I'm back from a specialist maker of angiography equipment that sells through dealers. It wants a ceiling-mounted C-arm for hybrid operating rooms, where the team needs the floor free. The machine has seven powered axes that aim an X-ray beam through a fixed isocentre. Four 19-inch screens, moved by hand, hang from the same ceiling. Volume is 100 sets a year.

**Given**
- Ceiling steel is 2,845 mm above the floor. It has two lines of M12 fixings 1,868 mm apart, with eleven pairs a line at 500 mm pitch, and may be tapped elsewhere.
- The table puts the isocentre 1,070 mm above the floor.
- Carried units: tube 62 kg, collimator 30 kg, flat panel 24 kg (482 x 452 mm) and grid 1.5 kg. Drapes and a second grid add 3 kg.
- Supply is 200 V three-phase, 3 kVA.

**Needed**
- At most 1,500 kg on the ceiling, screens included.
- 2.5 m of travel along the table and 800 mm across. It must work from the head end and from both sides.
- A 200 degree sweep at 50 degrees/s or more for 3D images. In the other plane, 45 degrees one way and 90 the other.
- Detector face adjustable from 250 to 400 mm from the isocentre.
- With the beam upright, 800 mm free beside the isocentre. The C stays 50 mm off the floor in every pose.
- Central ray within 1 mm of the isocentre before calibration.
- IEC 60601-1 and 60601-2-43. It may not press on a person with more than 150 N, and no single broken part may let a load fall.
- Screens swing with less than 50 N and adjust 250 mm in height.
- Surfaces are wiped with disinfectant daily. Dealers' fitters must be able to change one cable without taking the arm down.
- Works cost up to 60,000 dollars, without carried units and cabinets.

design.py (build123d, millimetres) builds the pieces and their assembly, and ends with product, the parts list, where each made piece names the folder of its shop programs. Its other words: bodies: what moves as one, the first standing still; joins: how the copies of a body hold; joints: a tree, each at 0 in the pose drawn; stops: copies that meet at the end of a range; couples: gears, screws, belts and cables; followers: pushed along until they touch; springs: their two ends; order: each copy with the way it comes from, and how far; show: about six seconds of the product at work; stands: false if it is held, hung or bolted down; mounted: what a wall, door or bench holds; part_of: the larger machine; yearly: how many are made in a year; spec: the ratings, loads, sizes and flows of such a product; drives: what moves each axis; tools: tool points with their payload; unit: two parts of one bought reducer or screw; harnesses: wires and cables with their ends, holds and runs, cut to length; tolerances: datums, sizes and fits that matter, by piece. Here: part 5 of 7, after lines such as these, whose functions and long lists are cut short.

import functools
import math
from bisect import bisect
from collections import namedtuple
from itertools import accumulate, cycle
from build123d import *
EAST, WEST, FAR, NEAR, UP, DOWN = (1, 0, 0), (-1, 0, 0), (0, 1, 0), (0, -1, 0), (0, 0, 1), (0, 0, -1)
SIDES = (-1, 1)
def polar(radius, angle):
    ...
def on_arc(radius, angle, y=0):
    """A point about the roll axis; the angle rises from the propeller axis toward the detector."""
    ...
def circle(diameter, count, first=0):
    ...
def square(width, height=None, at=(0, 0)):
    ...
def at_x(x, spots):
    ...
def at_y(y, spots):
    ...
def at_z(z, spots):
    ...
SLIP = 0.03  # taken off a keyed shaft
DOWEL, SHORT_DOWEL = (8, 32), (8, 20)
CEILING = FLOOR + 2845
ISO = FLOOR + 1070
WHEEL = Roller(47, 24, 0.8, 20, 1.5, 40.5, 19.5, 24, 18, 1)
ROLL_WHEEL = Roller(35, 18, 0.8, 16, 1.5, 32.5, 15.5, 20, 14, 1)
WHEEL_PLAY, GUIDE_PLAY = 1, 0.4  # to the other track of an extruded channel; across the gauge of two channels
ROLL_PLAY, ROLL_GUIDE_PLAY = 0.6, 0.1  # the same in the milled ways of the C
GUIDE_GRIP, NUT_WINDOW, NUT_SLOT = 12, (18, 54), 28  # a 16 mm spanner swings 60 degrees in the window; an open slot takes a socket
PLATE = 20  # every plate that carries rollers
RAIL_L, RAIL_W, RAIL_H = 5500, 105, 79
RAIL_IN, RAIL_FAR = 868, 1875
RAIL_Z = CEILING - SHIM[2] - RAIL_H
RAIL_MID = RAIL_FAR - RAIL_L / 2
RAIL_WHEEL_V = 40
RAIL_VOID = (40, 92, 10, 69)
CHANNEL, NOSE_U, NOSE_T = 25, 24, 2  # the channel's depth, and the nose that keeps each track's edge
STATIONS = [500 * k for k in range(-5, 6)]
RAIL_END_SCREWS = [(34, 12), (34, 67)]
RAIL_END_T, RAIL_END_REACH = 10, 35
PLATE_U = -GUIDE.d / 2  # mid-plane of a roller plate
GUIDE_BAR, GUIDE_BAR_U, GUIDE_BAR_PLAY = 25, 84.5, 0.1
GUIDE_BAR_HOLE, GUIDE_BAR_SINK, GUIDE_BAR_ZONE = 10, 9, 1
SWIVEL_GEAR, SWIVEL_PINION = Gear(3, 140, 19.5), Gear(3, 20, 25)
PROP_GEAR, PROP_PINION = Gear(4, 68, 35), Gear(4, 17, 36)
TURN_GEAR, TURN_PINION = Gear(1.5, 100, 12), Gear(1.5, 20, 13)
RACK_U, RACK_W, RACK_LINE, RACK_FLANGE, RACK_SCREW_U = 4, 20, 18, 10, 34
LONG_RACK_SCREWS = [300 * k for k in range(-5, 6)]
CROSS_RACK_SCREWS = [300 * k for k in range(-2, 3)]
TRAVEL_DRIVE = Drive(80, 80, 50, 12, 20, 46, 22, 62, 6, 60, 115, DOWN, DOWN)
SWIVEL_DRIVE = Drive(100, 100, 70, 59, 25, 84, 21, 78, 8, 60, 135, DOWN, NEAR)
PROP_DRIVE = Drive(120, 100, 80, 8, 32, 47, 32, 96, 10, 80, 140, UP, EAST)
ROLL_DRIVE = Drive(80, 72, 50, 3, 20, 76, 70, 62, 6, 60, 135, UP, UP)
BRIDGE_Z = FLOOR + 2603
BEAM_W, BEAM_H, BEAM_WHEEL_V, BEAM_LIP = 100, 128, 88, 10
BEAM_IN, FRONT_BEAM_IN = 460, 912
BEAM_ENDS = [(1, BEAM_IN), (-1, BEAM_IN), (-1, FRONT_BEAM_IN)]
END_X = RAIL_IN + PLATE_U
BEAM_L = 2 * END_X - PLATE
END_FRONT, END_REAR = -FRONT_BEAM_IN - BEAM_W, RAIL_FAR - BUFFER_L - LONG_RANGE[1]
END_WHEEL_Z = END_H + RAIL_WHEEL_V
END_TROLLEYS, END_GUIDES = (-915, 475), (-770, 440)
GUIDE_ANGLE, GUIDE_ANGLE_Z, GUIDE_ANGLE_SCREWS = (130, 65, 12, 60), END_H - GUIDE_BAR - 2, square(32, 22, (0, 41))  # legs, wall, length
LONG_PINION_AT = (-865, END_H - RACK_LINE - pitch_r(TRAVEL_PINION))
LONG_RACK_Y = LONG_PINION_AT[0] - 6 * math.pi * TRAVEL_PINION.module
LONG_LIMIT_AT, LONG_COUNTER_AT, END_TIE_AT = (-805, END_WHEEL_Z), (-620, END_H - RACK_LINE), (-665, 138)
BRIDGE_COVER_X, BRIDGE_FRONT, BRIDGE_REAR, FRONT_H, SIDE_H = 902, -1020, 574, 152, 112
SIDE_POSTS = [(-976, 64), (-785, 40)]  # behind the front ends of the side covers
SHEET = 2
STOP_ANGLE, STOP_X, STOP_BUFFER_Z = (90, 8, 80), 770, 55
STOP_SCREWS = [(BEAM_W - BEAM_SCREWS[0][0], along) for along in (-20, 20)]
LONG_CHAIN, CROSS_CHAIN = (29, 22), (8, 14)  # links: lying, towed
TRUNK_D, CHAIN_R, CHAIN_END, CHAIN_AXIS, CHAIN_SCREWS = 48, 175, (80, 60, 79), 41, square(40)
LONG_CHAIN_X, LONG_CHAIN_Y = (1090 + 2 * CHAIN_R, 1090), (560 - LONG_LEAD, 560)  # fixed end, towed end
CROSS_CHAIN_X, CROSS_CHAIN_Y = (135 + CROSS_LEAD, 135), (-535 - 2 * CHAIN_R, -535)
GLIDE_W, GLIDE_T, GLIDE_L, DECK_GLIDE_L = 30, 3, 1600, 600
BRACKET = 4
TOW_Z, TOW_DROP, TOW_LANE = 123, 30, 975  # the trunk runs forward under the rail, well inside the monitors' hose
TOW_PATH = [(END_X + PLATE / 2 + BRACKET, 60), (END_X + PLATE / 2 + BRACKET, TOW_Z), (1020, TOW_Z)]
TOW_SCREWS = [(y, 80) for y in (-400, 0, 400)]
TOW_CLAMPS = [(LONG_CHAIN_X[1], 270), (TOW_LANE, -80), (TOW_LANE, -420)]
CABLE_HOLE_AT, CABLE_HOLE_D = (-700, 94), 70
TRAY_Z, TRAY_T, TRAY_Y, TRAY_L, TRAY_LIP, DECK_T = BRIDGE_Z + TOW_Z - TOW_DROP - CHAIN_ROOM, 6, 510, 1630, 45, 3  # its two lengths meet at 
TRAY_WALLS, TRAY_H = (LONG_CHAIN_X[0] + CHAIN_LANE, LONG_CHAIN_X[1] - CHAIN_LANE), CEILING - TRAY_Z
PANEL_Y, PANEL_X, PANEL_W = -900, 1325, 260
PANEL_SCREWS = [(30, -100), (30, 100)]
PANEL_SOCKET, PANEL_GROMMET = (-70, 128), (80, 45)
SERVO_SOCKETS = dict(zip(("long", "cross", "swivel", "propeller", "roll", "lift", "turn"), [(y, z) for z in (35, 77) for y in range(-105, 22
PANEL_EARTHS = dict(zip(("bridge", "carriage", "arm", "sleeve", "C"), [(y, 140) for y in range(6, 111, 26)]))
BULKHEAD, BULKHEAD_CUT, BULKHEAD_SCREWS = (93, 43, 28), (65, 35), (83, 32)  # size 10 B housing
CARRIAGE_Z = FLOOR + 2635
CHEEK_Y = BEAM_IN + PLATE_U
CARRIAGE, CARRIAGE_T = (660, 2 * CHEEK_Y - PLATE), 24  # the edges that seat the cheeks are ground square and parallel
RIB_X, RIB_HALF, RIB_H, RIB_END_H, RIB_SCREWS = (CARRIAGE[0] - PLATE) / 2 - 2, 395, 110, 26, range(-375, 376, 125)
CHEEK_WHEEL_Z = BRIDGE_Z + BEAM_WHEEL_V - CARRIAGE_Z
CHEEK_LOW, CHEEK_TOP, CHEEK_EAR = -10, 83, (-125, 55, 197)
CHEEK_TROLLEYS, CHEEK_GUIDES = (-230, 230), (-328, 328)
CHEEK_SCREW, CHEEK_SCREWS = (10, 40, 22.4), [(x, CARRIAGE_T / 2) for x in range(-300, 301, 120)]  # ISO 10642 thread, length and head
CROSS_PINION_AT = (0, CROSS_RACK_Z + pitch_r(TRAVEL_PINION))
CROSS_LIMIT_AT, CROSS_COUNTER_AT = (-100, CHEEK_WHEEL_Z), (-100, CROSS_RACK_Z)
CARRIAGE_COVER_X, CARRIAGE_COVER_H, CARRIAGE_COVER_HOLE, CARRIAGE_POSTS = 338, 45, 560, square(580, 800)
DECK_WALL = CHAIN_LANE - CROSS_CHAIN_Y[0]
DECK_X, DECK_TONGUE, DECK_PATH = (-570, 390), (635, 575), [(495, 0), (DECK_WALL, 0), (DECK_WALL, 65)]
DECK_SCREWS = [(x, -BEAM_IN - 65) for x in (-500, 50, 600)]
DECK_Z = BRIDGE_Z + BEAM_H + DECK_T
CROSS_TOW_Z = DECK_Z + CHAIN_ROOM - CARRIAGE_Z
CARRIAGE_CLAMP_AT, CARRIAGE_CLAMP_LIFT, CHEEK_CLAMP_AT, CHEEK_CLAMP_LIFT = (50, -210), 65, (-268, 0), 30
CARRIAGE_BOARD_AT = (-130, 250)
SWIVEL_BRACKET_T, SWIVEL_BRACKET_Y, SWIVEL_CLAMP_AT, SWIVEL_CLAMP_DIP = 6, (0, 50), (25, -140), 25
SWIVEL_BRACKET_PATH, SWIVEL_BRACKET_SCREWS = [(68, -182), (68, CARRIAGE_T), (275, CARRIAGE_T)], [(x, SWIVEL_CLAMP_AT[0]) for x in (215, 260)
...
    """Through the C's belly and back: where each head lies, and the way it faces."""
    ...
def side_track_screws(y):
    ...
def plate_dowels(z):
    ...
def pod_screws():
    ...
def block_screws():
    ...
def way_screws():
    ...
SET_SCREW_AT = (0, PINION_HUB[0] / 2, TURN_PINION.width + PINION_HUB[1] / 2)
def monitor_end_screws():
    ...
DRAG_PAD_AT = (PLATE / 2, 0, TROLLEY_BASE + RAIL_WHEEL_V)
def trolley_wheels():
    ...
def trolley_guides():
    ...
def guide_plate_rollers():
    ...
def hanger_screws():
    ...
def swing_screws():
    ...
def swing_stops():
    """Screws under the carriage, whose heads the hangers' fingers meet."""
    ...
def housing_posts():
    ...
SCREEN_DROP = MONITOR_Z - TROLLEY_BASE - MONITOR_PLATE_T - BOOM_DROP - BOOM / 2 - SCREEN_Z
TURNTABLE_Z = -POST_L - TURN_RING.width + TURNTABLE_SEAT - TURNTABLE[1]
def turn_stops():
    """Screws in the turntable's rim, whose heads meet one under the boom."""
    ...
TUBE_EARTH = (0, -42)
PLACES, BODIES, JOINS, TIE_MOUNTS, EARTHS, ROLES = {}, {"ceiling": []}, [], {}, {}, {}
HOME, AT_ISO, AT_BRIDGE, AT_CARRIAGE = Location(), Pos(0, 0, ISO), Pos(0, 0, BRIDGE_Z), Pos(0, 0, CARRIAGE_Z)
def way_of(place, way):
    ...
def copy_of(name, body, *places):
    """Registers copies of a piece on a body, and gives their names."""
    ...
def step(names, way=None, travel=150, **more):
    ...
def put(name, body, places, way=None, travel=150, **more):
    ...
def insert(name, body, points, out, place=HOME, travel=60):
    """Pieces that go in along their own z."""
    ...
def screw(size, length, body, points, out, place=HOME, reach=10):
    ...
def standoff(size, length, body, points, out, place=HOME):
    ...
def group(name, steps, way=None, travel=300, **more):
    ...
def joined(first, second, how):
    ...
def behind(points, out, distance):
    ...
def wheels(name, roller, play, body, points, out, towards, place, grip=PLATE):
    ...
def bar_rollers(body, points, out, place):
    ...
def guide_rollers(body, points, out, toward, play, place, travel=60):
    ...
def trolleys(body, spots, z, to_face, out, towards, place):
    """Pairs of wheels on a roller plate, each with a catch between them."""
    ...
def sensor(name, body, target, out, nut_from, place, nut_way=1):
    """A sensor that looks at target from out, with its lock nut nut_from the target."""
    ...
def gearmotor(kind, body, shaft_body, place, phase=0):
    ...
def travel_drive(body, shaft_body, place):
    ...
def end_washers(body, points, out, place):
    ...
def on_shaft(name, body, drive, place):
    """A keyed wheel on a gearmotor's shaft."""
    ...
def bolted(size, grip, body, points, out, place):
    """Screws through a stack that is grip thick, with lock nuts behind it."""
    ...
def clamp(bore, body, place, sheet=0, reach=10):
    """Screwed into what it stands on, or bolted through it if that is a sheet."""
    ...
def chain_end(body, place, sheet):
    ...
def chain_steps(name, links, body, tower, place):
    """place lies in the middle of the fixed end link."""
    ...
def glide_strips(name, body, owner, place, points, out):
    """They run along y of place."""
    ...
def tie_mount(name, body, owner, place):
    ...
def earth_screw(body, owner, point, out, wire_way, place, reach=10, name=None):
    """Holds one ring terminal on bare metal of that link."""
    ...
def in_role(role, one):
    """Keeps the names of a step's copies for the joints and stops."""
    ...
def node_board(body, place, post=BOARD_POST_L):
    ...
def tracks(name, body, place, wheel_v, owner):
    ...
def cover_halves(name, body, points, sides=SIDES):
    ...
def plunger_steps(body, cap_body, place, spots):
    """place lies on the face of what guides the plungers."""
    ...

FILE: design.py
def cap_steps(name, body, place, spots, height, fittings=None):
    cap, cap_body, way = place * Pos(0, 0, CAP_TRAVEL + WALL + CAP_DIMPLE - height), name.lower(), way_of(place, UP)
    return [insert("Cap spring", body, at_z(CAP_TRAVEL - SPRING_L, spots), UP, place),
            *(group(cap_body, [put(name, cap_body, cap), *fittings(cap_body, cap)], way, 100) if fittings else [put(name, cap_body, cap, way, 100)]),
            insert("Cover screw", cap_body, at_z(CAP_TRAVEL + WALL, spots), UP, place, 50)]


RAILS = {1: Pos(RAIL_IN, RAIL_MID, RAIL_Z), -1: Pos(-RAIL_IN, RAIL_MID, RAIL_Z) * Rot(0, 0, 180)}
AT_TRAY = Pos(0, 0, TRAY_Z)
AT_PANEL = AT_TRAY * Pos(PANEL_X, PANEL_Y, 0) * Rot(0, 0, 90)


def rail_steps():
    steps = []
    for side, name in ((1, "Rail"), (-1, "Drive rail")):
        place = RAILS[side]
        steps += [put(name, "ceiling", place, DOWN), tracks("Rail track", "ceiling", place, RAIL_WHEEL_V, name),
                  put("Rail shim", "ceiling", [place * Pos(0, station, RAIL_H) for station in STATIONS], way_of(place, EAST), 200),
                  insert("Rail bolt", "ceiling", at_z(RAIL_VOID[3], rail_bolts()), DOWN, place, 130)]
    return steps


def rack_steps():
    rack = Pos(-RAIL_IN, LONG_RACK_Y, RAIL_Z) * Rot(0, 180, 0)
    return [put("Long rack", "ceiling", rack, DOWN), screw(6, 20, "ceiling", [(RACK_SCREW_U, along, RACK_FLANGE) for along in LONG_RACK_SCREWS], UP, rack),
            put("Guide bar", "ceiling", RAILS[-1], DOWN), insert("Guide bar screw", "ceiling", guide_bar_screws(GUIDE_BAR_SINK - GUIDE_BAR), DOWN, RAILS[-1])]


def rail_end_steps(end):
    steps = []
    for side, place in RAILS.items():
        out = (0, side * end, 0)
        plate = place * Pos(0, side * end * (RAIL_L + RAIL_END_T) / 2, 0)
        steps += [put("Rail end", "ceiling", plate, (0, end, 0)), screw(8, 25, "ceiling", at_y(out[1] * RAIL_END_T / 2, RAIL_END_SCREWS), out, plate),
                  insert("Buffer", "ceiling", [(PLATE_U, -out[1] * RAIL_END_T / 2, RAIL_WHEEL_V)], -Vector(out), plate, 30)]
    return steps


def ceiling_stop_steps(x, y, turn):
    steps = []
    for side in SIDES:
        place = Pos(side * x, y, CEILING) * Rot(0, 0, turn) * Rot(180, 0, 0)
        steps += [put("Stop angle", "ceiling", place, DOWN), insert("Ceiling bolt", "ceiling", at_z(STOP_ANGLE[1], STOP_SCREWS), UP, place),
                  insert("Buffer", "ceiling", [(0, 0, STOP_BUFFER_Z)], WEST, place, 30)]
    return steps


def socket_panel_steps():
    body, socket = "ceiling", AT_PANEL * facing((DECK_T, *PANEL_SOCKET), EAST, FAR)
    return [put("Socket panel", body, AT_PANEL, UP), *bolted(6, DECK_T + TRAY_T, body, at_z(DECK_T, PANEL_SCREWS), UP, AT_PANEL),
            put("Bulkhead socket", body, socket, FAR), *bolted(4, 4 + DECK_T, body, at_z(4, square(*BULKHEAD_SCREWS)), UP, socket),
            insert("Servo socket", body, at_x(DECK_T, SERVO_SOCKETS.values()), EAST, AT_PANEL), insert("Thin nut M20", body, at_x(0, SERVO_SOCKETS.values()), WEST, AT_PANEL),
            insert("Grommet", body, at_x(0, [PANEL_GROMMET]), EAST, AT_PANEL), *bolted(6, DECK_T, body, at_x(DECK_T, PANEL_EARTHS.values()), EAST, AT_PANEL)]


def tray_steps():
    body, (fixed, moving), steps = "ceiling", LONG_CHAIN_X, []
    for side, name, lanes, walls in ((-1, "Hose tray", [moving], 1), (1, "Tray extension", [moving, moving + CHAIN_R, fixed], 2)):
        y = TRAY_Y + side * (GLIDE_L / 2 + 1)
        parts = [put(name, body, AT_TRAY), glide_strips("Wear strip", body, name, AT_TRAY, [(x, y, 0) for x in lanes], UP),
                 *[glide_strips("Wear strip", body, name, AT_TRAY, [(x, y, TRAY_LIP - GLIDE_W / 2)], out) for x, out in zip(TRAY_WALLS[::-1], (EAST, WEST)[:walls])],
                 earth_screw(body, name, tray_bond(side), WEST, (0, -side, 0), AT_TRAY, name=name.lower())]
        if side < 0:
            parts += [*chain_end(body, AT_TRAY * Pos(fixed, LONG_CHAIN_Y[0], 0), TRAY_T), *socket_panel_steps()]
        steps += [*group(name.lower(), parts, DOWN), insert("Ceiling bolt", body, at_z(TRAY_H - TRAY_T, tray_bolts(side)), DOWN, AT_TRAY)]
    return [*steps, *chain_steps("long", LONG_CHAIN, body, "bridge", AT_TRAY * Pos(fixed, LONG_CHAIN_Y[0], CHAIN_AXIS))]


AT_SWIVEL_RING = AT_CARRIAGE * Rot(180, 0, 0)
AT_SWIVEL_DRIVE = AT_CARRIAGE * facing((*SWIVEL_PINION_AT, CARRIAGE_T), DOWN, NEAR)
AT_CROSS_DRIVE = AT_CARRIAGE * facing((CROSS_PINION_AT[0], CARRIAGE[1] / 2, CROSS_PINION_AT[1]), FAR, EAST)
AT_LONG_DRIVE = AT_BRIDGE * facing((-BEAM_L / 2, *LONG_PINION_AT), WEST, FAR)
AT_CROSS_TOW = AT_CARRIAGE * Rot(0, 0, -90)
CARRIAGE_POST_L = round(CARRIAGE_Z - BRIDGE_Z - SHEET)
ARM_DROP, DECK_DROP = (CARRIAGE_Z - ISO - z for z in (HEAD_TOP, HEAD_DECK))


def carriage_steps():
    face = PLATE / 2
    steps = [put("Carriage plate", "carriage", AT_CARRIAGE),
             put("Carriage rib", "carriage", [AT_CARRIAGE * Pos(side * RIB_X, 0, CARRIAGE_T) for side in SIDES], UP), screw(10, 40, "carriage", at_z(0, rib_screws()), DOWN, AT_CARRIAGE),
             joined(insert("Dowel", "carriage", at_z(DOWEL[1] / 2, SWIVEL_DOWELS), DOWN, AT_CARRIAGE), "Carriage plate-1", "press"),
             earth_screw("carriage", "Carriage plate", (*CARRIAGE_EARTH, CARRIAGE_T), UP, WEST, AT_CARRIAGE),
             step(copy_of("Swivel bearing outer ring", "carriage", AT_SWIVEL_RING) + copy_of("Swivel bearing inner ring", "arm", AT_SWIVEL_RING), DOWN),
             screw(12, 45, "carriage", at_z(SWIVEL_RING.width - SWIVEL_RING.sink, circle(SWIVEL_RING.outer_circle, SWIVEL_RING.count)), UP, AT_SWIVEL_RING),
             step(gearmotor("Swivel", "carriage", "swivel pinion", AT_SWIVEL_DRIVE, 180 / SWIVEL_PINION.teeth), UP),
             screw(8, 40, "carriage", at_z(CARRIAGE_T, square(SWIVEL_DRIVE.square)), UP, AT_SWIVEL_DRIVE),
             *on_shaft("Swivel pinion", "swivel pinion", SWIVEL_DRIVE, AT_SWIVEL_DRIVE * Rot(0, 0, 180 / SWIVEL_PINION.teeth)),
             put("Stop post", "carriage", [AT_CARRIAGE * Pos(spot) for spot in SWIVEL_POSTS], DOWN), screw(*STOP_POST_SCREW, "carriage", at_z(CARRIAGE_T, SWIVEL_POSTS), UP, AT_CARRIAGE),
             *sensor("Long limit sensor", "carriage", (*polar(SWIVEL_LIMIT_R, SWIVEL_LIMIT_ANGLE), -DECK_DROP), UP, DECK_DROP, AT_CARRIAGE, -1),
             *sensor("Position sensor", "carriage", (*SWIVEL_COUNTER_AT, SWIVEL_GEAR.width - ARM_DROP), UP, ARM_DROP - SWIVEL_GEAR.width, AT_CARRIAGE, -1),
             *node_board("carriage", AT_CARRIAGE * Pos(*CARRIAGE_BOARD_AT, CARRIAGE_T)),
             standoff(6, CARRIAGE_CLAMP_LIFT, "carriage", at_z(CARRIAGE_T, clamp_screws(CARRIAGE_TRUNK_D, CARRIAGE_CLAMP_AT, (1, 0))), UP, AT_CARRIAGE),
             *clamp(CARRIAGE_TRUNK_D, "carriage", AT_CARRIAGE * Pos(*CARRIAGE_CLAMP_AT, CARRIAGE_T + CARRIAGE_CLAMP_LIFT)),
             *group("swivel bracket", [put("Swivel bracket", "carriage", AT_CARRIAGE),
                                       *clamp(ARM_TRUNK_D, "carriage", AT_CARRIAGE * facing((SWIVEL_BRACKET_PATH[0][0] - SWIVEL_BRACKET_T, *SWIVEL_CLAMP_AT), WEST,
                                                                                              (0, *polar(1, 90 - SWIVEL_CLAMP_DIP))))], UP),
             screw(8, 20, "carriage", at_z(CARRIAGE_T + SWIVEL_BRACKET_T, SWIVEL_BRACKET_SCREWS), UP, AT_CARRIAGE)]
    for turn in (180, 0):
        place = AT_CARRIAGE * Rot(0, 0, turn) * Pos(0, CHEEK_Y, 0)
        steps += [put("Carriage cheek", "carriage", place, way_of(place, FAR)), insert("Cheek screw", "carriage", at_y(face, CHEEK_SCREWS), FAR, place),
                  *trolleys("carriage", CHEEK_TROLLEYS, CHEEK_WHEEL_Z, functools.partial(at_y, face), FAR, (DOWN, UP, UP, DOWN), place),  # the inner wheels keep it from tipping
                  *guide_rollers("carriage", [(x, 0, CHEEK_TOP) for x in CHEEK_GUIDES], UP, FAR, GUIDE_PLAY / 2, place)]
    return steps + [*travel_drive("carriage", "cross pinion", AT_CROSS_DRIVE), *on_shaft("Travel pinion", "cross pinion", TRAVEL_DRIVE, AT_CROSS_DRIVE),
                    *sensor("Limit sensor", "carriage", at_y(CHANNEL - PLATE_U, [CROSS_LIMIT_AT])[0], NEAR, CHANNEL - PLATE_U + face, place),
                    *sensor("Position sensor", "carriage", at_y(RACK_U - PLATE_U, [CROSS_COUNTER_AT])[0], NEAR, RACK_U - PLATE_U + face, place)]

def bridge_end_steps(side, beams):
    place, out, face = AT_BRIDGE * Pos(side * END_X, 0, 0), (side, 0, 0), side * PLATE / 2
    steps = [put("Bridge end", "bridge", place), *trolleys("bridge", END_TROLLEYS, END_WHEEL_Z, functools.partial(at_x, face), out, [DOWN], place),
             insert("Buffer", "bridge", [(-face, y * CHEEK_Y, BEAM_WHEEL_V) for y in SIDES], (-side, 0, 0), place, 30)]
    if side < 0:
        steps += [*travel_drive("bridge", "long pinion", AT_LONG_DRIVE), earth_screw("bridge", "Bridge end", (-face, *BRIDGE_EARTH), EAST, UP, place),
                  tie_mount("bridge end", "bridge", "Bridge end", place * facing((-face, *END_TIE_AT), EAST, (0, -1, 1))),
                  *sensor("Limit sensor", "bridge", (PLATE_U - CHANNEL, *LONG_LIMIT_AT), EAST, CHANNEL - PLATE_U + PLATE / 2, place),
                  *sensor("Position sensor", "bridge", (PLATE_U - RACK_U, *LONG_COUNTER_AT), EAST, RACK_U - PLATE_U + PLATE / 2, place)]
        for angle in (place * Pos(face, y, GUIDE_ANGLE_Z) * Rot(0, 180, 0) for y in END_GUIDES):
            steps += [put("Guide angle", "bridge", angle, out), screw(8, 30, "bridge", at_x(GUIDE_ANGLE[2], GUIDE_ANGLE_SCREWS), EAST, angle),
                      *bar_rollers("bridge", guide_angle_rollers(), DOWN, angle)]
    else:
        steps.append(insert("Bridge grommet", "bridge", at_x(-face, [CABLE_HOLE_AT]), out, place))
    return [*group(f"{'left' if side < 0 else 'right'} bridge end", steps, out), screw(10, 40, "bridge", at_x(face, beam_spots(beams)), out, place)]


def beam_steps(name, side, start):
    place = AT_BRIDGE * Pos(0, side * start, 0) * Rot(0, 0, 90 * side)
    steps = [put("Bridge beam", "bridge", place)]
    if start == BEAM_IN:
        steps.append(tracks("Beam track", "bridge", place, BEAM_WHEEL_V, "Bridge beam"))
    if side > 0:
        steps += [put("Cross rack", "bridge", place * Pos(0, 0, BEAM_H), UP),
                  screw(6, 20, "bridge", [(RACK_SCREW_U, along, BEAM_H + RACK_FLANGE) for along in CROSS_RACK_SCREWS], UP, place)]
    return group(name, steps, (0, side, 0))


def deck_steps():
    body, deck, (fixed, moving) = "bridge", AT_BRIDGE * Pos(0, 0, BEAM_H), CROSS_CHAIN_Y
    sheet, x, lane = deck * Rot(0, 0, -90), DECK_X[0] + DECK_GLIDE_L / 2, moving - GLIDE_W / 2
    strips = [(x, fixed), (x, fixed + CHAIN_R), (x, lane), (x + DECK_GLIDE_L + 1, lane)]
    return [*group("hose deck", [put("Hose deck", body, sheet), glide_strips("Deck strip", body, "Hose deck", sheet, at_z(DECK_T, turned_in(strips)), UP),
                                 glide_strips("Deck strip", body, "Hose deck", sheet, [(DECK_WALL - DECK_T, x, DECK_T + CHAIN_AXIS)], WEST),
                                 *chain_end(body, Pos(CROSS_CHAIN_X[0], fixed, DECK_Z) * Rot(0, 0, 90), DECK_T)], UP),
            insert("Cover screw", body, at_z(DECK_T, DECK_SCREWS), UP, deck, 20)]


def tow_steps():
    body, link = "bridge", AT_BRIDGE * facing((LONG_CHAIN_X[1], LONG_CHAIN_Y[1], TOW_Z - TOW_DROP), DOWN, EAST)
    return [put("Tow bracket", body, AT_BRIDGE, EAST), screw(8, 20, body, at_x(TOW_PATH[0][0], TOW_SCREWS), EAST, AT_BRIDGE),
            *[one for spot in TOW_CLAMPS for one in clamp(TRUNK_D, body, AT_BRIDGE * facing((*spot, TOW_Z), DOWN, EAST), BRACKET)],
            *group("towed chain end", [put("Chain end", body, link), standoff(6, TOW_DROP, body, at_z(0, CHAIN_SCREWS), DOWN, link)], DOWN, 60),
            screw(6, 16, body, at_z(-TOW_DROP - BRACKET, CHAIN_SCREWS), DOWN, link)]


def bridge_steps():
    strikers = [AT_BRIDGE * Pos(side * STOP_X, END_FRONT, BEAM_H) * Rot(0, 0, 90) for side in SIDES]
    cheek = AT_CARRIAGE * Rot(0, 0, 180) * Pos(0, CHEEK_Y, 0)
    return [*carriage_steps(), *beam_steps("rear beam", 1, BEAM_IN), *beam_steps("middle beam", -1, BEAM_IN),
            *[tie_mount(name, "bridge", "Bridge beam", AT_BRIDGE * facing((x, -BEAM_IN - BEAM_W, BEAM_H / 2), NEAR, EAST)) for name, x in (("beam 1", -50), ("beam 2", -450))],
            *deck_steps(),
            *group("cross tow", [put("Cross tow", "carriage", AT_CROSS_TOW),
                                 *chain_end("carriage", AT_CARRIAGE * facing((CROSS_CHAIN_X[1], CROSS_CHAIN_Y[1], CROSS_TOW_Z), DOWN, FAR), BRACKET)], UP),
            *bolted(6, PLATE + BRACKET, "carriage", at_x(CARRIAGE[1] / 2, cross_tow_screws()), WEST, AT_CROSS_TOW),
            standoff(6, CHEEK_CLAMP_LIFT, "carriage", cheek_clamp_screws(), UP, cheek), *clamp(CARRIAGE_TRUNK_D, "carriage", cheek * Pos(*CHEEK_CLAMP_AT, CHEEK_TOP + CHEEK_CLAMP_LIFT)),
            *chain_steps("cross", CROSS_CHAIN, "bridge", "carriage", PLACES["Chain end"][0] * Pos(0, 0, CHAIN_AXIS) * Rot(0, 180, 0)),
            *bridge_end_steps(-1, BEAM_ENDS[:2]), *beam_steps("front beam", -1, FRONT_BEAM_IN), screw(10, 40, "bridge", at_x(-END_X - PLATE / 2, beam_spots(BEAM_ENDS[2:])), WEST, AT_BRIDGE),
            *bridge_end_steps(1, BEAM_ENDS),
            put("Stop angle", "bridge", strikers, UP), *[screw(10, 20, "bridge", at_z(STOP_ANGLE[1], STOP_SCREWS), UP, place) for place in strikers],
            *tow_steps(),
            standoff(5, CARRIAGE_POST_L, "carriage", at_z(0, CARRIAGE_POSTS), DOWN, AT_CARRIAGE), put("Carriage cover", "carriage", AT_BRIDGE, DOWN),
            insert("Cover screw", "carriage", at_z(0, CARRIAGE_POSTS), DOWN, AT_BRIDGE, 20)]


def bridge_cover_steps():
    face = END_X + PLATE / 2
    steps = [standoff(5, round(BRIDGE_COVER_X - SHEET - face), "bridge", at_x(side * face, SIDE_POSTS), (side, 0, 0), AT_BRIDGE) for side in SIDES]
    for name, turn, spots in (("Front cover", -90, cover_screws(BEAM_IN, FRONT_BEAM_IN)), ("Rear cover", 90, cover_screws(BEAM_IN)),
                              ("Left cover", 180, SIDE_SCREWS), ("Right cover", 0, SIDE_SCREWS)):
        place = AT_BRIDGE * Rot(0, 0, turn)
        steps += [put(name, "bridge", place, DOWN, 200), insert("Cover screw", "bridge", at_z(-SHEET, spots), DOWN, place, 20)]
    return steps + [insert("Cover screw", "bridge", at_x(side * BRIDGE_COVER_X, SIDE_POSTS), (side, 0, 0), AT_BRIDGE, 20) for side in SIDES]


def on_propeller(x):
    """On the propeller axis, with z toward the arm and y up."""
    return AT_ISO * Location(plane_x(x))


AT_DRIVE_PLATE = on_propeller(DRIVE_PLATE_X + DRIVE_PLATE_T)
AT_PROP_DRIVE = AT_ISO * facing((DRIVE_PLATE_X + DRIVE_PLATE_T, *PROP_PINION_AT), WEST, UP)


def arm_steps():
    ring, gear = on_propeller(FOOT_FRONT) * Rot(180, 0, 0), on_propeller(PROP_GEAR_X)
    bar, pad = AT_ISO * Pos(HUB_NOSE - CLAMP_W / 2, 0, -CLAMPS[HUB_TRUNK_D][1] / 2), AT_ISO * at_hatch(CLAMP_PAD_Y)
    bracket = gear * Pos(0, 0, PROP_GEAR.width)
    seat = bracket * facing((PROP_BRACKET_PATH[1][0] - BRACKET, 0, PROP_CLAMP_Z), WEST, (0, *polar(1, 180 - PROP_CLAMP_LEAN)))
    return [*group("support arm", [
        put("Support arm", "arm", AT_ISO), put("Swivel gear", "arm", AT_ISO * Pos(0, 0, HEAD_TOP), UP),
        *[put(name, "arm", AT_ISO * Pos(0, 0, HEAD_TOP + SWIVEL_GEAR.width), UP) for name in ("Swivel hub", "Swivel spacer")],
        *clamp(ARM_TRUNK_D, "arm", pad * Rot(0, 0, 90), reach=2 * HATCH_Y), earth_screw("arm", "Support arm", (*ARM_EARTH, 0), UP, EAST, pad, 2 * HATCH_Y),
        screw(12, 16, "arm", at_z(HEAD_DECK, [polar(SWIVEL_STOP_R, SWIVEL_PIN_ANGLE)]), UP, AT_ISO)], DOWN),
        screw(12, 80, "arm", at_z(HEAD_TOP - HEAD_ROOF + 2, circle(SWIVEL_RING.inner_circle, SWIVEL_RING.count)), DOWN, AT_ISO),
        step(copy_of("Propeller bearing outer ring", "arm", ring) + copy_of("Propeller bearing inner ring", "sleeve", ring), WEST),
        screw(10, 50, "arm", at_z(PROP_RING.width - PROP_RING.sink, circle(PROP_RING.outer_circle, PROP_RING.count)), UP, ring),
        put("Propeller hub", "sleeve", on_propeller(HUB_X), WEST), put("Sleeve frame", "sleeve", AT_ISO, WEST),
        screw(10, 65, "sleeve", at_x(SLEEVE_BACK - SLEEVE_WALL, circle(PROP_RING.inner_circle, PROP_RING.count)), WEST, AT_ISO),
        put("Propeller gear", "sleeve", gear, EAST), screw(10, 50, "sleeve", at_z(0, PROP_GEAR_SCREWS[1:-1]), UP, bracket),
        put("Propeller bracket", "sleeve", bracket, EAST), screw(10, 55, "sleeve", at_z(BRACKET, prop_bracket_screws()), UP, bracket),
        *clamp(HUB_TRUNK_D, "sleeve", seat),
        insert("Ring buffer", "sleeve", [(0, -PROP_STOP_R, PROP_GEAR.width)], UP, gear),
        insert("Stop bolt", "sleeve", [(0, -PROP_STOP_R, PROP_GEAR.width + PROP_BUFFER[1] - STOP_BOLT[1])], UP, gear),
        *group("hub clamp", [put("Clamp bar", "sleeve", bar), *clamp(HUB_TRUNK_D, "sleeve", bar * Rot(0, 0, 90))], WEST, 60),
        screw(6, 40, "sleeve", at_x(HUB_NOSE - CLAMP_W, CLAMP_BAR_SCREWS), WEST, AT_ISO),
        *group("propeller drive", [
            put("Drive plate", "arm", on_propeller(DRIVE_PLATE_X)), step(gearmotor("Propeller", "arm", "propeller pinion", AT_PROP_DRIVE), EAST),
            screw(10, 20, "arm", at_z(DRIVE_PLATE_T - 7, square(PROP_DRIVE.square)), UP, AT_PROP_DRIVE),
            *on_shaft("Propeller pinion", "propeller pinion", PROP_DRIVE, AT_PROP_DRIVE),
            *node_board("arm", AT_DRIVE_PLATE * Pos(ARM_BOARD_AT) * Rot(0, 0, 90), ARM_BOARD_POST_L), *clamp(14, "arm", AT_DRIVE_PLATE * Pos(ARM_CLAMP_AT)),
            *[one for name, spot in zip(("Limit sensor", "Position sensor"), prop_sensor_spots())
              for one in sensor(name, "arm", (*spot, PROP_GEAR.width), UP, DRIVE_PLATE_X + DRIVE_PLATE_T - PROP_GEAR_X - PROP_GEAR.width, gear)]], EAST),
        screw(10, 30, "arm", at_z(0, DRIVE_BOSSES), UP, AT_DRIVE_PLATE),
        *[standoff(5, length, "arm", at_z(0, [spot]), UP, AT_DRIVE_PLATE) for spot, length in ARM_POSTS]]


AT_ROLL_DRIVE = AT_ISO * facing(on_arc(PULLEY_R, PULLEY_ANGLE, ROLL_DRIVE.depth - SLEEVE_HALF), FAR, DOWN)
AT_SLEEVE_OUTLET = AT_ISO * facing(at_y(SLEEVE_HALF + PLATE, [SLEEVE_OUTLET_AT])[0], FAR, DOWN)
AT_OUTLET = AT_ISO * facing(on_arc(*OUTLET_AT, LUG_Y + PLATE / 2), FAR, on_arc(1, OUTLET_AT[1]))
OUTLET_L = 110


def tensioner_steps():
    face, (width, _, thickness), inner, outer = -SLEEVE_HALF - PLATE, TENSION_BAR, roll_drive_screws()[:2], roll_drive_screws()[2:]
    bar, jack = AT_ISO * Pos(*at_y(face - thickness / 2, [TENSION_BAR_AT])), 30
    return [put("Tension bar", "sleeve", bar, NEAR), screw(6, 45, "sleeve", at_y(face - thickness, inner), NEAR, AT_ISO),
            insert("Wide washer", "sleeve", at_y(face, outer), NEAR, AT_ISO), screw(6, 35, "sleeve", at_y(face - WIDE_WASHER[2], outer), NEAR, AT_ISO),
            screw(10, 16, "sleeve", at_y(face, [JACK_STOP_AT]), NEAR, AT_ISO), screw(6, jack, "sleeve", [(jack - width / 2 - JACK_REACH, 0, 0)], EAST, bar)]


def sleeve_side_steps(side):
    place, out, face = AT_ISO * Pos(0, side * (SLEEVE_HALF + PLATE / 2), 0), (0, side, 0), side * PLATE / 2
    name = f"{'Near' if side < 0 else 'Far'} sleeve side"
    ties = [screw(6, 30, "sleeve", [on_arc(SENSOR_BAR_R, SENSOR_BAR_ANGLE, face)], out, place), *end_washers("sleeve", at_y(face, idler_spots()), out, place)]
    steps = [put(name, "sleeve", place),
             *[one for angle in ROLL_GUIDE_ANGLES for one in guide_rollers("sleeve", [on_arc(GUIDE_SEAT, angle)], on_arc(-1, angle), (0, -side, 0), ROLL_GUIDE_PLAY / 2, place, 100)],
             *wheels("Roll wheel", ROLL_WHEEL, ROLL_PLAY, "sleeve", [on_arc(C_MID, angle, -face) for angle in ROLL_WHEEL_ANGLES], (0, -side, 0),
                     [on_arc((-1) ** k, angle) for k, angle in enumerate(ROLL_WHEEL_ANGLES)], place),  # on the outer and the inner track in turn
             put("Lower wiper", "sleeve", AT_ISO * Pos(0, side * (SLEEVE_HALF - WIPER_T / 2), 0), (0, -side, 0)), screw(5, 35, "sleeve", at_y(face, WIPER_SCREWS), out, place)]
    for block_name, stop in ROLL_STOPS.items():
        seat = place * stop_seat(stop)
        steps += [put(block_name, "sleeve", seat * Pos(0, -face - side * stop.thickness / 2, 0), (0, -side, 0)),
                  screw(stop.thread, 35, "sleeve", at_y(face, stop.screws), out, seat)]
    if side < 0:
        idlers = [AT_ISO * facing(on_arc(IDLER_R, angle), FAR) for angle in IDLER_ANGLES]
        bar, shelf = AT_ISO * Rot(0, -SENSOR_BAR_ANGLE, 0), AT_ISO * Pos(0, SHELF_POST_L - SLEEVE_HALF, 0)
        steps += [step(gearmotor("Roll", "sleeve", "roll pulley", AT_ROLL_DRIVE), FAR), *tensioner_steps(),
                  *on_shaft("Roll pulley", "roll pulley", ROLL_DRIVE, AT_ROLL_DRIVE),
                  put("Idler axle", "sleeve", idlers, FAR), put("Sensor bar", "sleeve", bar * Pos(SENSOR_BAR_R, 0, 0), FAR), *ties,
                  put("Idler spacer", "sleeve", [idler * Pos(0, 0, -SLEEVE_HALF) for idler in idlers], FAR), put("Idler", "sleeve", idlers, FAR),
                  put("Idler spacer", "sleeve", [idler * Pos(0, 0, IDLER_W / 2) for idler in idlers], FAR),
                  *[one for kind, y in (("Position sensor", SCALE_Y), ("Limit sensor", ROLL_LIMIT_Y))
                    for one in sensor(kind, "sleeve", (C_OUT, y, 0), EAST, SENSOR_BAR_R + SENSOR_BAR[1] / 2 - C_OUT, bar)],
                  standoff(5, SHELF_POST_L, "sleeve", at_y(-face, SHELF_POSTS), FAR, place), put("Board shelf", "sleeve", shelf, FAR),
                  insert("Cover screw", "sleeve", at_y(BRACKET, SHELF_POSTS), FAR, shelf, 20), *node_board("sleeve", shelf * facing(at_y(0, [SLEEVE_BOARD_AT])[0], NEAR, UP))]
    else:
        steps += [insert("Stop button", "sleeve", at_y(face, [STOP_BUTTON_AT]), out, place), earth_screw("sleeve", name, *at_y(-face, [SLEEVE_EARTH]), NEAR, EAST, place),
                  tie_mount("sleeve", "sleeve", name, place * facing((1115, -face, 185), NEAR, (1, 0, -1)))]
    return [*group(name.lower(), steps, out), screw(10, 40, "sleeve", at_y(face, FRAME_SCREWS), out, place),
            joined(insert("Dowel", "sleeve", at_y(-face - side * DOWEL[1] / 2, FRAME_DOWELS), out, place), "Sleeve frame-1", "press"),
            *(ties if side > 0 else [])]


def c_steps():
    lower = AT_ISO * tip(C_ENDS[0]) * Rot(180, 0, 0)
    clamps, anchors = ([AT_ISO * seat(angle) for angle in BELT_CLAMP_ANGLES] for seat in (on_back, anchor_seat))
    return [*sleeve_side_steps(-1),
            *group("C", [put("C beam", "C", AT_ISO),
                         *[joined(put(name, "C", AT_ISO * Pos(0, side * C_TRACK_Y, 0), (0, side, 0), 60), "C beam-1", "glue")
                           for side in SIDES for name in ("Inner track", "Outer track")],
                         *[insert("Wheel track screw", "C", [point], out, AT_ISO, 35) for side in SIDES for point, out in track_screws(side * C_TRACK_Y)],
                         *[one for side, turn in zip(SIDES, (Rot(0, -sum(C_ENDS), 0) * Rot(180, 0, 0), HOME)) for one in (
                             joined(put("Side track", "C", AT_ISO * Pos(0, side * (C_HALF - SIDE_TRACK_T / 2), 0) * turn, (0, side, 0), 60), "C beam-1", "glue"),
                             insert("Track screw", "C", side_track_screws(side * C_HALF), (0, side, 0), AT_ISO, 20))],
                         *[joined(put("Belt anchor", "C", place, way_of(place, DOWN), 30), "C beam-1", "glue") for place in anchors],
                         joined(put("Roll scale", "C", AT_ISO * Pos(0, SCALE_Y, 0), in_place="wound"), "C beam-1", "glue"),  # unrolled and stuck on
                         put("Tip cap", "C", lower, way_of(lower, UP)), screw(10, 25, "C", at_z(TIP_GRIP, TIP_SCREWS), UP, lower)], FAR),
            *[step(copy_of("Roll belt", "C", lane) + copy_of("Roll belt loop", "sleeve", lane * Rot(0, -PULLEY_ANGLE, 0)), in_place="threaded")
              for lane in (AT_ISO * Pos(0, side * BELT_Y, 0) for side in SIDES)],
            *[one for place in clamps for one in (put("Belt clamp", "C", place, way_of(place, UP), 30), insert("End screw", "C", at_z(BELT_CLAMP[2], BELT_CLAMP_SCREWS), UP, place, 25))],
            *sleeve_side_steps(1)]


AT_TUBE = AT_ISO * Pos(0, 0, TUBE_Z)
AT_COLLIMATOR = AT_ISO * Pos(0, 0, CRADLE_TOP + TUBE_PLATE[2])
AT_POD_GUARD = AT_ISO * Pos(0, 0, COLLIMATOR_TOP + CAP_GUIDE_POST_L + GUARD_H)


def tube_steps():
    plate, sunk = AT_ISO * Pos(0, 0, CRADLE_TOP), TUBE_PLATE[2] - 8.5
    dowels = [on_arc(C_IN + SHORT_DOWEL[1] / 2, CRADLE_DOWEL_ANGLE, side * CRADLE_Y) for side in SIDES]
    return [joined(insert("Short dowel", "C", dowels, on_arc(-1, CRADLE_DOWEL_ANGLE), AT_ISO), "C beam-1", "press"),
            *[earth_screw("C", "C beam", on_arc(C_IN, angle, C_EARTH_Y), on_arc(-1, angle), FAR, AT_ISO, name=name) for name, angle in C_EARTHS.items()],
            *[one for name, y, angles, ends in (("Cradle side", CRADLE_Y, TOE_ANGLES, CRADLE_ENDS), ("Hose lug", LUG_Y, LUG_TOES, LUG_ENDS)) for one in (
                put(name, "C", [AT_ISO * Pos(0, side * y, 0) for side in SIDES], on_arc(-1, sum(ends) / 2)),
                *[screw(8, 35, "C", [on_arc(TOE_R, angle, side * y) for side in SIDES], on_arc(-1, angle), AT_ISO) for angle in angles])],
            *clamp(POD_TRUNK_D, "C", AT_ISO * on_belly(POD_CLAMP_ANGLE, math.sqrt(C_IN ** 2 - CLAMP_W ** 2 / 4)) * Rot(0, 0, 90)),
            *clamp(C_BUNDLE_D, "C", AT_ISO * on_belly(BELLY_CLAMP[0], math.sqrt(C_IN ** 2 - CLAMP_W ** 2 / 4)) * Pos(0, BELLY_CLAMP[1], 0) * Rot(0, 0, 90)),
            standoff(5, PLUG_POST_L, "C", at_y(PLATE / 2 - LUG_Y, PLUG_POSTS), FAR, AT_ISO), put("Plug plate", "C", AT_ISO, FAR, 20),
            insert("Cover screw", "C", at_y(PLUG_PLATE_Y + DECK_T, PLUG_POSTS), FAR, AT_ISO, 20),
            joined(insert("Short dowel", "C", plate_dowels(-SHORT_DOWEL[1] / 2)[:1], UP, plate), "Cradle side-1", "press"),
            joined(insert("Short dowel", "C", plate_dowels(-SHORT_DOWEL[1] / 2)[1:], UP, plate), "Cradle side-2", "press"),
            *group("X-ray tube", [put("X-ray tube", "C", AT_TUBE), put("Tube plate", "C", plate, UP), screw(8, 20, "C", at_z(sunk, TUBE_SCREWS), UP, plate),
                                  screw(6, 10, "C", at_x(TUBE_X[1], [TUBE_EARTH]), EAST, AT_TUBE)], UP),
            screw(8, 20, "C", at_z(sunk, CRADLE_SCREWS), UP, plate),
            step(copy_of("Collimator", "C", AT_COLLIMATOR) + copy_of("Dose meter", "C", AT_ISO * Pos(0, 0, COLLIMATOR_TOP)), UP),
            screw(8, 25, "C", at_z(10, COLLIMATOR_SCREWS), UP, AT_COLLIMATOR),
            joined(put("Collimator sensor", "C", AT_COLLIMATOR * Pos(0, 0, COLLIMATOR_STRIP_Z + PROXIMITY_H) * Rot(180, 0, 0), UP), "Collimator-1", "glue"),
            *[tie_mount(name, "C", "Collimator", AT_COLLIMATOR * facing((out[0] * COLLIMATOR[0] / 2, out[1] * COLLIMATOR[1] / 2, z), out, along))
              for name, out, z, along in (("collimator back", EAST, 160, UP), ("collimator side", NEAR, 90, EAST), ("collimator front", WEST, 190, UP))]]


def pod_guard_steps():
    steps = [*[standoff(5, ELECTRODE_POST_L, "C", at_y(side * C_HALF, ELECTRODE_POSTS), (0, side, 0), AT_ISO) for side in SIDES], put("Pod sensor", "C", AT_ISO, UP, 500),
             *[insert("Cover screw", "C", at_y(side * (ELECTRODE_Y + PROXIMITY_T), ELECTRODE_POSTS), (0, side, 0), AT_ISO, 20) for side in SIDES],
             standoff(6, CAP_GUIDE_POST_L, "C", at_z(COLLIMATOR_TOP, CAP_GUIDE_SCREWS), UP, AT_ISO)]
    for word, turn in (("rear", 0), ("front", 180)):
        place = AT_POD_GUARD * Rot(0, 0, turn)
        steps += group(f"{word} cap guide", [put("Cap guide", "C", place * Pos(POD_CAP_SCREWS[-1][0], 0, 0)), *plunger_steps("C", "pod cap", place, POD_CAP_SCREWS[2:])], UP, 100)
    return [*steps, screw(6, 55, "C", at_z(0, CAP_GUIDE_SCREWS), UP, AT_POD_GUARD)]


AT_LIFT_MOTOR = AT_ISO * Pos(SCREW_X, 0, LIFT_LOW)
AT_TURN_MOTOR = AT_ISO * facing((TURN_X, 0, COLUMN_Z[0]), DOWN, EAST)
AT_PANEL_FACE = AT_ISO * Pos(0, 0, PANEL_Z)
AT_DETECTOR_GUARD = AT_PANEL_FACE * Rot(180, 0, 0)

def lift_steps():
    upper, screw_seat = AT_ISO * tip(C_ENDS[1]), AT_ISO * Pos(SCREW_X, 0, LIFT_TOP + SUPPORT[1])
    guide = lambda z: [AT_ISO * facing((WAY_X, side * WAY_Y, z), EAST, FAR) for side in SIDES]
    top = COLUMN_Z[1] + NUT_PLATE[2]
    return [*group("lift head", [
        put("Lift head", "C", AT_ISO), put("Guide block", "C", guide(LIFT_MID), WEST), screw(5, 25, "C", at_x(LIFT_FACE + LIFT_WING_T, block_screws()), EAST, AT_ISO),
        step(copy_of("Lift motor", "C", AT_LIFT_MOTOR) + copy_of("Lift motor shaft", "lift screw", AT_LIFT_MOTOR), DOWN),
        screw(4, 12, "C", at_z(-5, LIFT_MOTOR_SCREWS), DOWN, AT_LIFT_MOTOR),
        joined(put("Coupling", "lift screw", AT_LIFT_MOTOR * Pos(0, 0, 13), UP), "Lift motor shaft-1", "clamp"),
        step(copy_of("Ball screw", "lift screw", screw_seat) + copy_of("Ball screw support", "C", screw_seat * Pos(0, 0, -SUPPORT[1]))
             + copy_of("Ball nut", "lift", AT_ISO * Pos(SCREW_X, 0, COLUMN_Z[1])), UP),
        screw(4, 12, "C", at_z(LIFT_TOP + SUPPORT[1] - 4, SUPPORT_SCREWS), UP, AT_ISO),
        joined(insert("Dowel", "C", at_z(TIP_T + DOWEL[1] / 2, TIP_DOWELS), DOWN, upper), "Lift head-1", "press"),
        put("Tip plate", "C", upper, way_of(upper, DOWN)), screw(8, 25, "C", at_z(8.2, TIP_HEAD_SCREWS), DOWN, upper)], way_of(upper, UP), 120),
        screw(10, 25, "C", at_z(TIP_GRIP, TIP_SCREWS), UP, upper),
        *[one for side in SIDES for one in (put("Mast", "C", AT_ISO * Pos(0, side * (LIFT_HALF + MAST_T / 2), 0), (0, side, 0)),
                                            screw(6, 25, "C", at_y(side * (LIFT_HALF + MAST_T), MAST_SCREWS), (0, side, 0), AT_ISO))],
        *clamp(LOOP_D, "C", AT_ISO * facing((LOOP_X, LIFT_HALF + MAST_T, LOOP_FIXED_Z), FAR, EAST)),
        earth_screw("C", "Mast", *at_y(LIFT_HALF + MAST_T, [MAST_EARTH]), FAR, UP, AT_ISO, name="mast earth"),
        *group("lift column", [
            put("Lift column", "lift", AT_ISO), put("Guide rail", "lift", guide(WAY_Z), EAST), screw(5, 20, "lift", at_x(WAY_X + 9, way_screws()), EAST, AT_ISO),
            screw(8, 12, "lift", at_x(WAY_X, LIFT_STOPS[:1]), EAST, AT_ISO),
            *clamp(LOOP_D, "lift", AT_ISO * facing((LOOP_X, COLUMN_WALL - COLUMN_HALF, LOOP_MOVING_Z), FAR, EAST)),
            put("Lift sole", "lift", AT_ISO * Pos(0, 0, SOLE_Z), DOWN), screw(5, 30, "lift", at_z(SOLE_Z, COLUMN_SCREWS), DOWN, AT_ISO),
            screw(*SOLE_STOP_SCREW, "lift", at_z(COLUMN_Z[0], [SOLE_STOP]), UP, AT_ISO),
            earth_screw("lift", "Lift sole", (*SOLE_BOND, COLUMN_Z[0]), UP, WEST, AT_ISO, name="detector bond"),
            earth_screw("lift", "Lift sole", (*SOLE_EARTH, COLUMN_Z[0]), UP, NEAR, AT_ISO)], DOWN, 520),
        screw(8, 12, "lift", at_x(WAY_X, LIFT_STOPS[1:]), EAST, AT_ISO, 130),
        put("Nut plate", "lift", AT_ISO * Pos(0, 0, COLUMN_Z[1]), UP, 60),
        screw(5, 25, "lift", at_z(top, NUT_PLATE_SCREWS + [(SCREW_X + x, y) for x, y in NUT_SCREWS]), UP, AT_ISO)]


def detector_steps():
    ring, gear = AT_ISO * Pos(0, 0, SOLE_Z) * Rot(180, 0, 0), AT_ISO * Pos(0, 0, TURN_GEAR_Z)
    shaft = AT_TURN_MOTOR * Rot(0, 0, 180 / TURN_PINION.teeth)
    pinion = shaft * Pos(0, 0, TURN_MOTOR[4]) * Rot(180, 0, 0)
    return [step(copy_of("Turn bearing outer ring", "lift", ring) + copy_of("Turn bearing inner ring", "detector", ring), DOWN),
            screw(5, 25, "lift", at_z(TURN_RING.width - TURN_RING.sink, circle(TURN_RING.outer_circle, TURN_RING.count)), UP, ring),
            step(copy_of("Turn gearmotor", "lift", AT_TURN_MOTOR) + copy_of("Turn output shaft", "turn pinion", shaft), path=[(0, 0, 54), (-150, 0, 0)]),
            screw(4, 30, "lift", at_z(SOLE_T, TURN_MOTOR_SCREWS), UP, AT_TURN_MOTOR),
            put("Turn pinion", "turn pinion", pinion, DOWN), insert("Set screw", "turn pinion", behind([SET_SCREW_AT], FAR, SLIP / 2), FAR, pinion, 15),
            *group("turn gear", [put("Turn gear", "detector", gear), screw(*GEAR_STOP_SCREW, "detector", at_z(TURN_GEAR.width, GEAR_STOPS), UP, gear)], DOWN),
            *group("detector carrier", [put("Detector carrier", "detector", gear),
                                        tie_mount("carrier", "detector", "Detector carrier", gear * facing((100, 100, -CARRIER_T), DOWN, (1, 1, 0))),
                                        earth_screw("detector", "Detector carrier", (*CARRIER_EARTH, -CARRIER_T), DOWN, (*polar(1, 45), 0), gear),
                                        insert("Panel pillar", "detector", at_z(-CARRIER_T, PANEL_POSTS), DOWN, gear), screw(8, 25, "detector", at_z(0, PANEL_POSTS), UP, gear),
                                        put("Detector cover", "detector", AT_ISO * Pos(0, 0, DETECTOR_SEAM), UP),
                                        insert("Cover screw", "detector", at_z(WALL, CARRIER_SCREWS), UP, gear, 20)], DOWN),
            screw(5, 40, "detector", at_z(-CARRIER_T, circle(TURN_RING.inner_circle, TURN_RING.count)), DOWN, gear, 100)]


def panel_steps():
    return [*group("flat panel", [
                put("Flat panel", "detector", AT_PANEL_FACE), joined(put("Proximity sensor", "detector", AT_PANEL_FACE, DOWN), "Flat panel-1", "glue"),
                *plunger_steps("detector", "detector cap", AT_DETECTOR_GUARD, CAP_SCREWS),
                *[tie_mount(name, "detector", "Flat panel", AT_PANEL_FACE * facing((side * PANEL[0] / 2, 0, PANEL[2] - 11), (side, 0, 0), UP))
                  for side, name in zip(SIDES, ("panel front", "panel back"))]], DOWN, 150),
            screw(8, 50, "detector", at_z(PANEL_SINK, PANEL_POSTS), DOWN, AT_PANEL_FACE)]


AT_MONITOR_BRIDGE = Pos(0, MONITOR_Y, MONITOR_Z)
AT_MONITOR_CARRIAGE = AT_MONITOR_BRIDGE * Pos(MONITOR_CARRIAGE_X, 0, -TROLLEY_BASE - MONITOR_PLATE_T)
AT_BOOM = AT_MONITOR_CARRIAGE * Pos(0, 0, -BOOM_DROP)
AT_SWING, AT_POST = AT_MONITOR_CARRIAGE * Pos(SWING_X, 0, 0), AT_BOOM * Pos(POST_X, 0, -BOOM / 2)
AT_LIFTER = AT_POST * Rot(0, 0, SCREEN_TURN) * Pos(0, 0, -SCREEN_DROP)
AT_SCREENS = AT_LIFTER * Location(plane_x(LIFTER_BODY[0] / 2))


def monitor_trolley(name, body, place, guides):
    return group(name, [put("Trolley plate", body, place), *wheels("Wheel", WHEEL, WHEEL_PLAY, body, trolley_wheels(), EAST, [DOWN], place), *guides,
                        in_role(f"{name} pad", insert("Drag pad", body, [DRAG_PAD_AT], EAST, place, 30))], UP)


def guide_plate_steps(body, place):
    return [put("Guide plate", body, place, DOWN), screw(8, 25, body, at_z(-GUIDE_GRIP, GUIDE_PLATE_SCREWS), DOWN, place), *bar_rollers(body, guide_plate_rollers(), UP, place)]


def swing_steps():
    flange, ring = AT_SWING * Pos(0, 0, HANGER_TOP), AT_SWING * Pos(0, 0, HANGER_TOP + SWING_FLANGE[1]) * Rot(0, 0, 90)
    brake = AT_SWING * Pos(0, 0, BRAKE_Z)
    return group("swing head", [
        put("Swing flange", "boom", flange), put("Boom hanger", "boom", [AT_MONITOR_CARRIAGE * Pos(0, side * (BOOM + HANGER_T) / 2, 0) for side in SIDES], DOWN),
        screw(8, 25, "boom", at_z(SWING_FLANGE[1] / 2, hanger_screws()), UP, flange),
        step(copy_of("Swing bearing outer ring", "boom", ring) + copy_of("Swing bearing inner ring", "monitor carriage", ring), UP),
        screw(5, 30, "boom", at_z(SWING_RING.width - SWING_RING.sink, circle(SWING_RING.outer_circle, SWING_RING.count)), UP, ring),
        put("Swing spacer", "monitor carriage", AT_SWING, UP), joined(put("Brake lining", "boom", brake, UP), "Swing flange-1", "glue"),
        *group("brake plate", [put("Brake plate", "monitor carriage", brake),
                               joined(insert("Dowel", "monitor carriage", at_z(1, BRAKE_DOWELS), UP, brake), "Brake plate-1", "press")], UP, 60),
        put("Disc springs", "monitor carriage", brake * Pos(0, 0, BRAKE_PLATE_T), UP),
        put("Thrust pad", "monitor carriage", AT_SWING * facing((0, 0, THRUST_Z), DOWN), UP)], DOWN)


def monitor_bridge_steps():
    bridge, carriage = "monitor bridge", "monitor carriage"
    steps = [put("Monitor carriage", carriage, AT_MONITOR_CARRIAGE),
             in_role("swing stops", screw(10, 12, carriage, swing_stops(), DOWN, AT_MONITOR_CARRIAGE)), *swing_steps(),
             screw(5, 30, carriage, at_z(MONITOR_PLATE_T, swing_screws()), UP, AT_MONITOR_CARRIAGE),
             insert("Nut M10", carriage, [(0, 0, MONITOR_PLATE_T)], UP, AT_SWING), screw(10, 25, carriage, [(0, 0, THRUST_Z + THRUST_PAD[1] + 25)], UP, AT_SWING)]
    for side, word in zip(SIDES, ("near", "far")):
        trolley = AT_MONITOR_CARRIAGE * Pos(0, side * TROLLEY_Y, MONITOR_PLATE_T) * Rot(0, 0, 90 * side)
        beam = AT_MONITOR_BRIDGE * Pos(0, side * MONITOR_BEAM_IN, 0) * Rot(0, 0, 90 * side)
        steps += [*monitor_trolley(f"{word} trolley", carriage, trolley, guide_rollers(carriage, trolley_guides(), UP, EAST, GUIDE_PLAY / 2, trolley)),
                  screw(10, 30, carriage, [(0, y, -MONITOR_PLATE_T) for y in TROLLEY_SCREWS], DOWN, trolley),
                  *group(f"{word} monitor beam", [put("Monitor beam", bridge, beam), tracks("Monitor track", bridge, beam, RAIL_WHEEL_V, "Monitor beam")], (0, side, 0))]
    for side, word in zip(SIDES, ("left", "right")):
        out, end = (side, 0, 0), AT_MONITOR_BRIDGE * Pos(side * (MONITOR_BEAM_L + RAIL_END_T) / 2, 0, 0)
        trolley = AT_MONITOR_BRIDGE * Pos(side * END_X, 0, RAIL_H) * Rot(0, 0, 90 - 90 * side)
        steps += [*group(f"{word} monitor beam end", [put("Monitor beam end", bridge, end),
                         insert("Buffer", bridge, [(-side * RAIL_END_T / 2, y * TROLLEY_Y, RAIL_WHEEL_V) for y in SIDES], (-side, 0, 0), end, 30)], out),
                  screw(8, 25, bridge, at_x(side * RAIL_END_T / 2, monitor_end_screws()), out, end),
                  *monitor_trolley(f"{word} trolley", bridge, trolley, guide_plate_steps(bridge, trolley) if side < 0 else []),
                  screw(10, 30, bridge, [(0, y, RAIL_VOID[3] - RAIL_H) for y in TROLLEY_SCREWS], DOWN, trolley, RAIL_H),
                  insert("Buffer", bridge, [(0, side * TROLLEY_HALF, TROLLEY_BASE + RAIL_WHEEL_V)], (0, side, 0), trolley, 30)]
    return group("monitor bridge", steps, NEAR, 2400)


def screen_steps():
    body, frame, inner = "screens", AT_SCREENS * Pos(0, 0, SCREEN_FRAME_T), AT_POST * Pos(0, 0, -POST_L - TURN_RING.width)
    table, ring = (place * Rot(0, 0, SCREEN_TURN) for place in (AT_POST * Pos(0, 0, TURNTABLE_Z), inner))
    return group("screens", [
        step(copy_of("Lifting column", body, AT_LIFTER) + copy_of("Lifting column ram", "turntable", table)),
        *clamp(SCREEN_CABLES_D, body, AT_LIFTER * facing((-LIFTER_BODY[0] / 2, 0, LIFTER_CLAMP_Z), WEST, FAR)),
        put("Turntable", "turntable", table, UP), screw(8, 25, "turntable", at_z(7, LIFTER_TOP_SCREWS), UP, table),
        in_role("turn stops", screw(10, 16, "turntable", at_z(TURNTABLE[1], turn_stops()), UP, table)),
        joined(put("Felt disc", "turntable", ring * Pos(0, 0, -RELIEF), UP), "Turntable-1", "glue"),
        step(copy_of("Turn bearing outer ring", "turntable", ring) + copy_of("Turn bearing inner ring", "boom", inner), UP),
        screw(5, 20, "turntable", at_z(TURN_RING.width - TURN_RING.sink, circle(TURN_RING.outer_circle, TURN_RING.count)), UP, ring),
        put("Screen post", "boom", AT_POST, UP),
        screw(5, 16, "boom", at_z(-POST_L / 2, circle(TURN_RING.inner_circle, TURN_RING.count)), UP, AT_POST),
        put("Screen frame", body, AT_SCREENS, way_of(frame, UP)), screw(8, 20, body, [(0, y, 0) for y in LIFTER_SCREWS], UP, frame),
        put("Screen handle", body, frame * Pos(0, -HANDLE_DROP, 0), way_of(frame, UP)),
        screw(8, 25, body, [(side * HANDLE_HALF, -HANDLE_DROP, 0) for side in SIDES], DOWN, AT_SCREENS),
        *[one for spot in SCREENS for one in (
            step(copy_of("Monitor", body, frame * Pos(spot)) + copy_of("Monitor glass", body, frame * Pos(spot)), way_of(frame, UP)),
            screw(4, 16, body, at_z(0, SCREEN_SCREWS), DOWN, AT_SCREENS * Pos(spot)))]], DOWN)


def monitor_steps():
    body, beam = "boom", AT_MONITOR_BRIDGE * Pos(0, -MONITOR_BEAM_IN, 0) * Rot(0, 0, -90)
    elbow, outlet = AT_BOOM * facing((BOOM_INLET_X, -BOOM / 2, 0), NEAR, DOWN), facing((*CEILING_OUTLET, CEILING), DOWN, EAST)
    steps = [put("Boom", body, AT_BOOM, DOWN), *bolted(10, BOOM + 2 * HANGER_T, body, at_y(-BOOM / 2 - HANGER_T, BOOM_BOLTS), NEAR, AT_MONITOR_CARRIAGE),
             in_role("boom stop", screw(10, 12, body, [(POST_X - TURN_STOP_R, 0, -BOOM / 2)], DOWN, AT_BOOM)),
             *[joined(insert(name, body, [(x, 0, 0)], (side, 0, 0), AT_BOOM), "Boom-1", "press") for name, side, x in zip(("Boom plug", "Boom gland"), SIDES, BOOM_X)],
             *screen_steps(),
             screw(8, 20, body, at_z(BOOM_WALL, POST_SCREWS), UP, AT_POST, BOOM),
             put("Hose elbow", body, elbow, NEAR), screw(5, 12, body, at_z(5, square(HOSE_SCREWS)), UP, elbow),
             put("Hose outlet", "ceiling", outlet, DOWN), insert("Ceiling screw", "ceiling", at_z(5, square(HOSE_SCREWS)), UP, outlet)]
    for side in SIDES:
        out, seat = (0, side, 0), BOOM / 2 + HANGER_T
        steps += [standoff(5, HOUSING_POST_L, body, at_y(side * seat, housing_posts()), out, AT_MONITOR_CARRIAGE),
                  put("Boom housing", body, AT_MONITOR_CARRIAGE * facing(at_y(0, [HOUSING_AT])[0], out, EAST), out),
                  insert("Cover screw", body, at_y(side * (seat + HOUSING_POST_L + WALL), housing_posts()), out, AT_MONITOR_CARRIAGE, 20)]
    return steps + [put("Hose ring", "monitor bridge", beam * facing(FESTOON_RING_AT, DOWN, EAST), DOWN, 30),
                    *clamp(HOSE_D, "monitor bridge", beam * facing(FESTOON_CLAMP_AT, DOWN, EAST))]


def post_steps():
    posts = (("sleeve", SLEEVE_POST_L, SLEEVE_HALF + PLATE, SLEEVE_POSTS), ("C", CRADLE_POST_L, C_HALF, CRADLE_POSTS), ("C", LUG_POST_L, LUG_Y + PLATE / 2, [LUG_POST]),
             ("lift", SKIRT_POST_L, COLUMN_HALF, SKIRT_SCREWS), ("C", MAST_POST_L, LIFT_HALF + MAST_T, MAST_POSTS))
    return [standoff(5, length, body, at_y(side * y, spots), (0, side, 0), AT_ISO) for body, length, y, spots in posts for side in SIDES]


def hose_steps():
    """The hose passes the far covers, so these go on before the cables are drawn in."""
    return [*[one for body, place in (("sleeve", AT_SLEEVE_OUTLET), ("C", AT_OUTLET))
              for one in (put("Hose outlet", body, place, FAR), screw(5, 16, body, at_z(5, square(HOSE_SCREWS)), UP, place))],
            *cover_halves("sleeve cover", "sleeve", sleeve_cover_screws(), [1]), *cover_halves("pod cover", "C", pod_screws(), [1])]
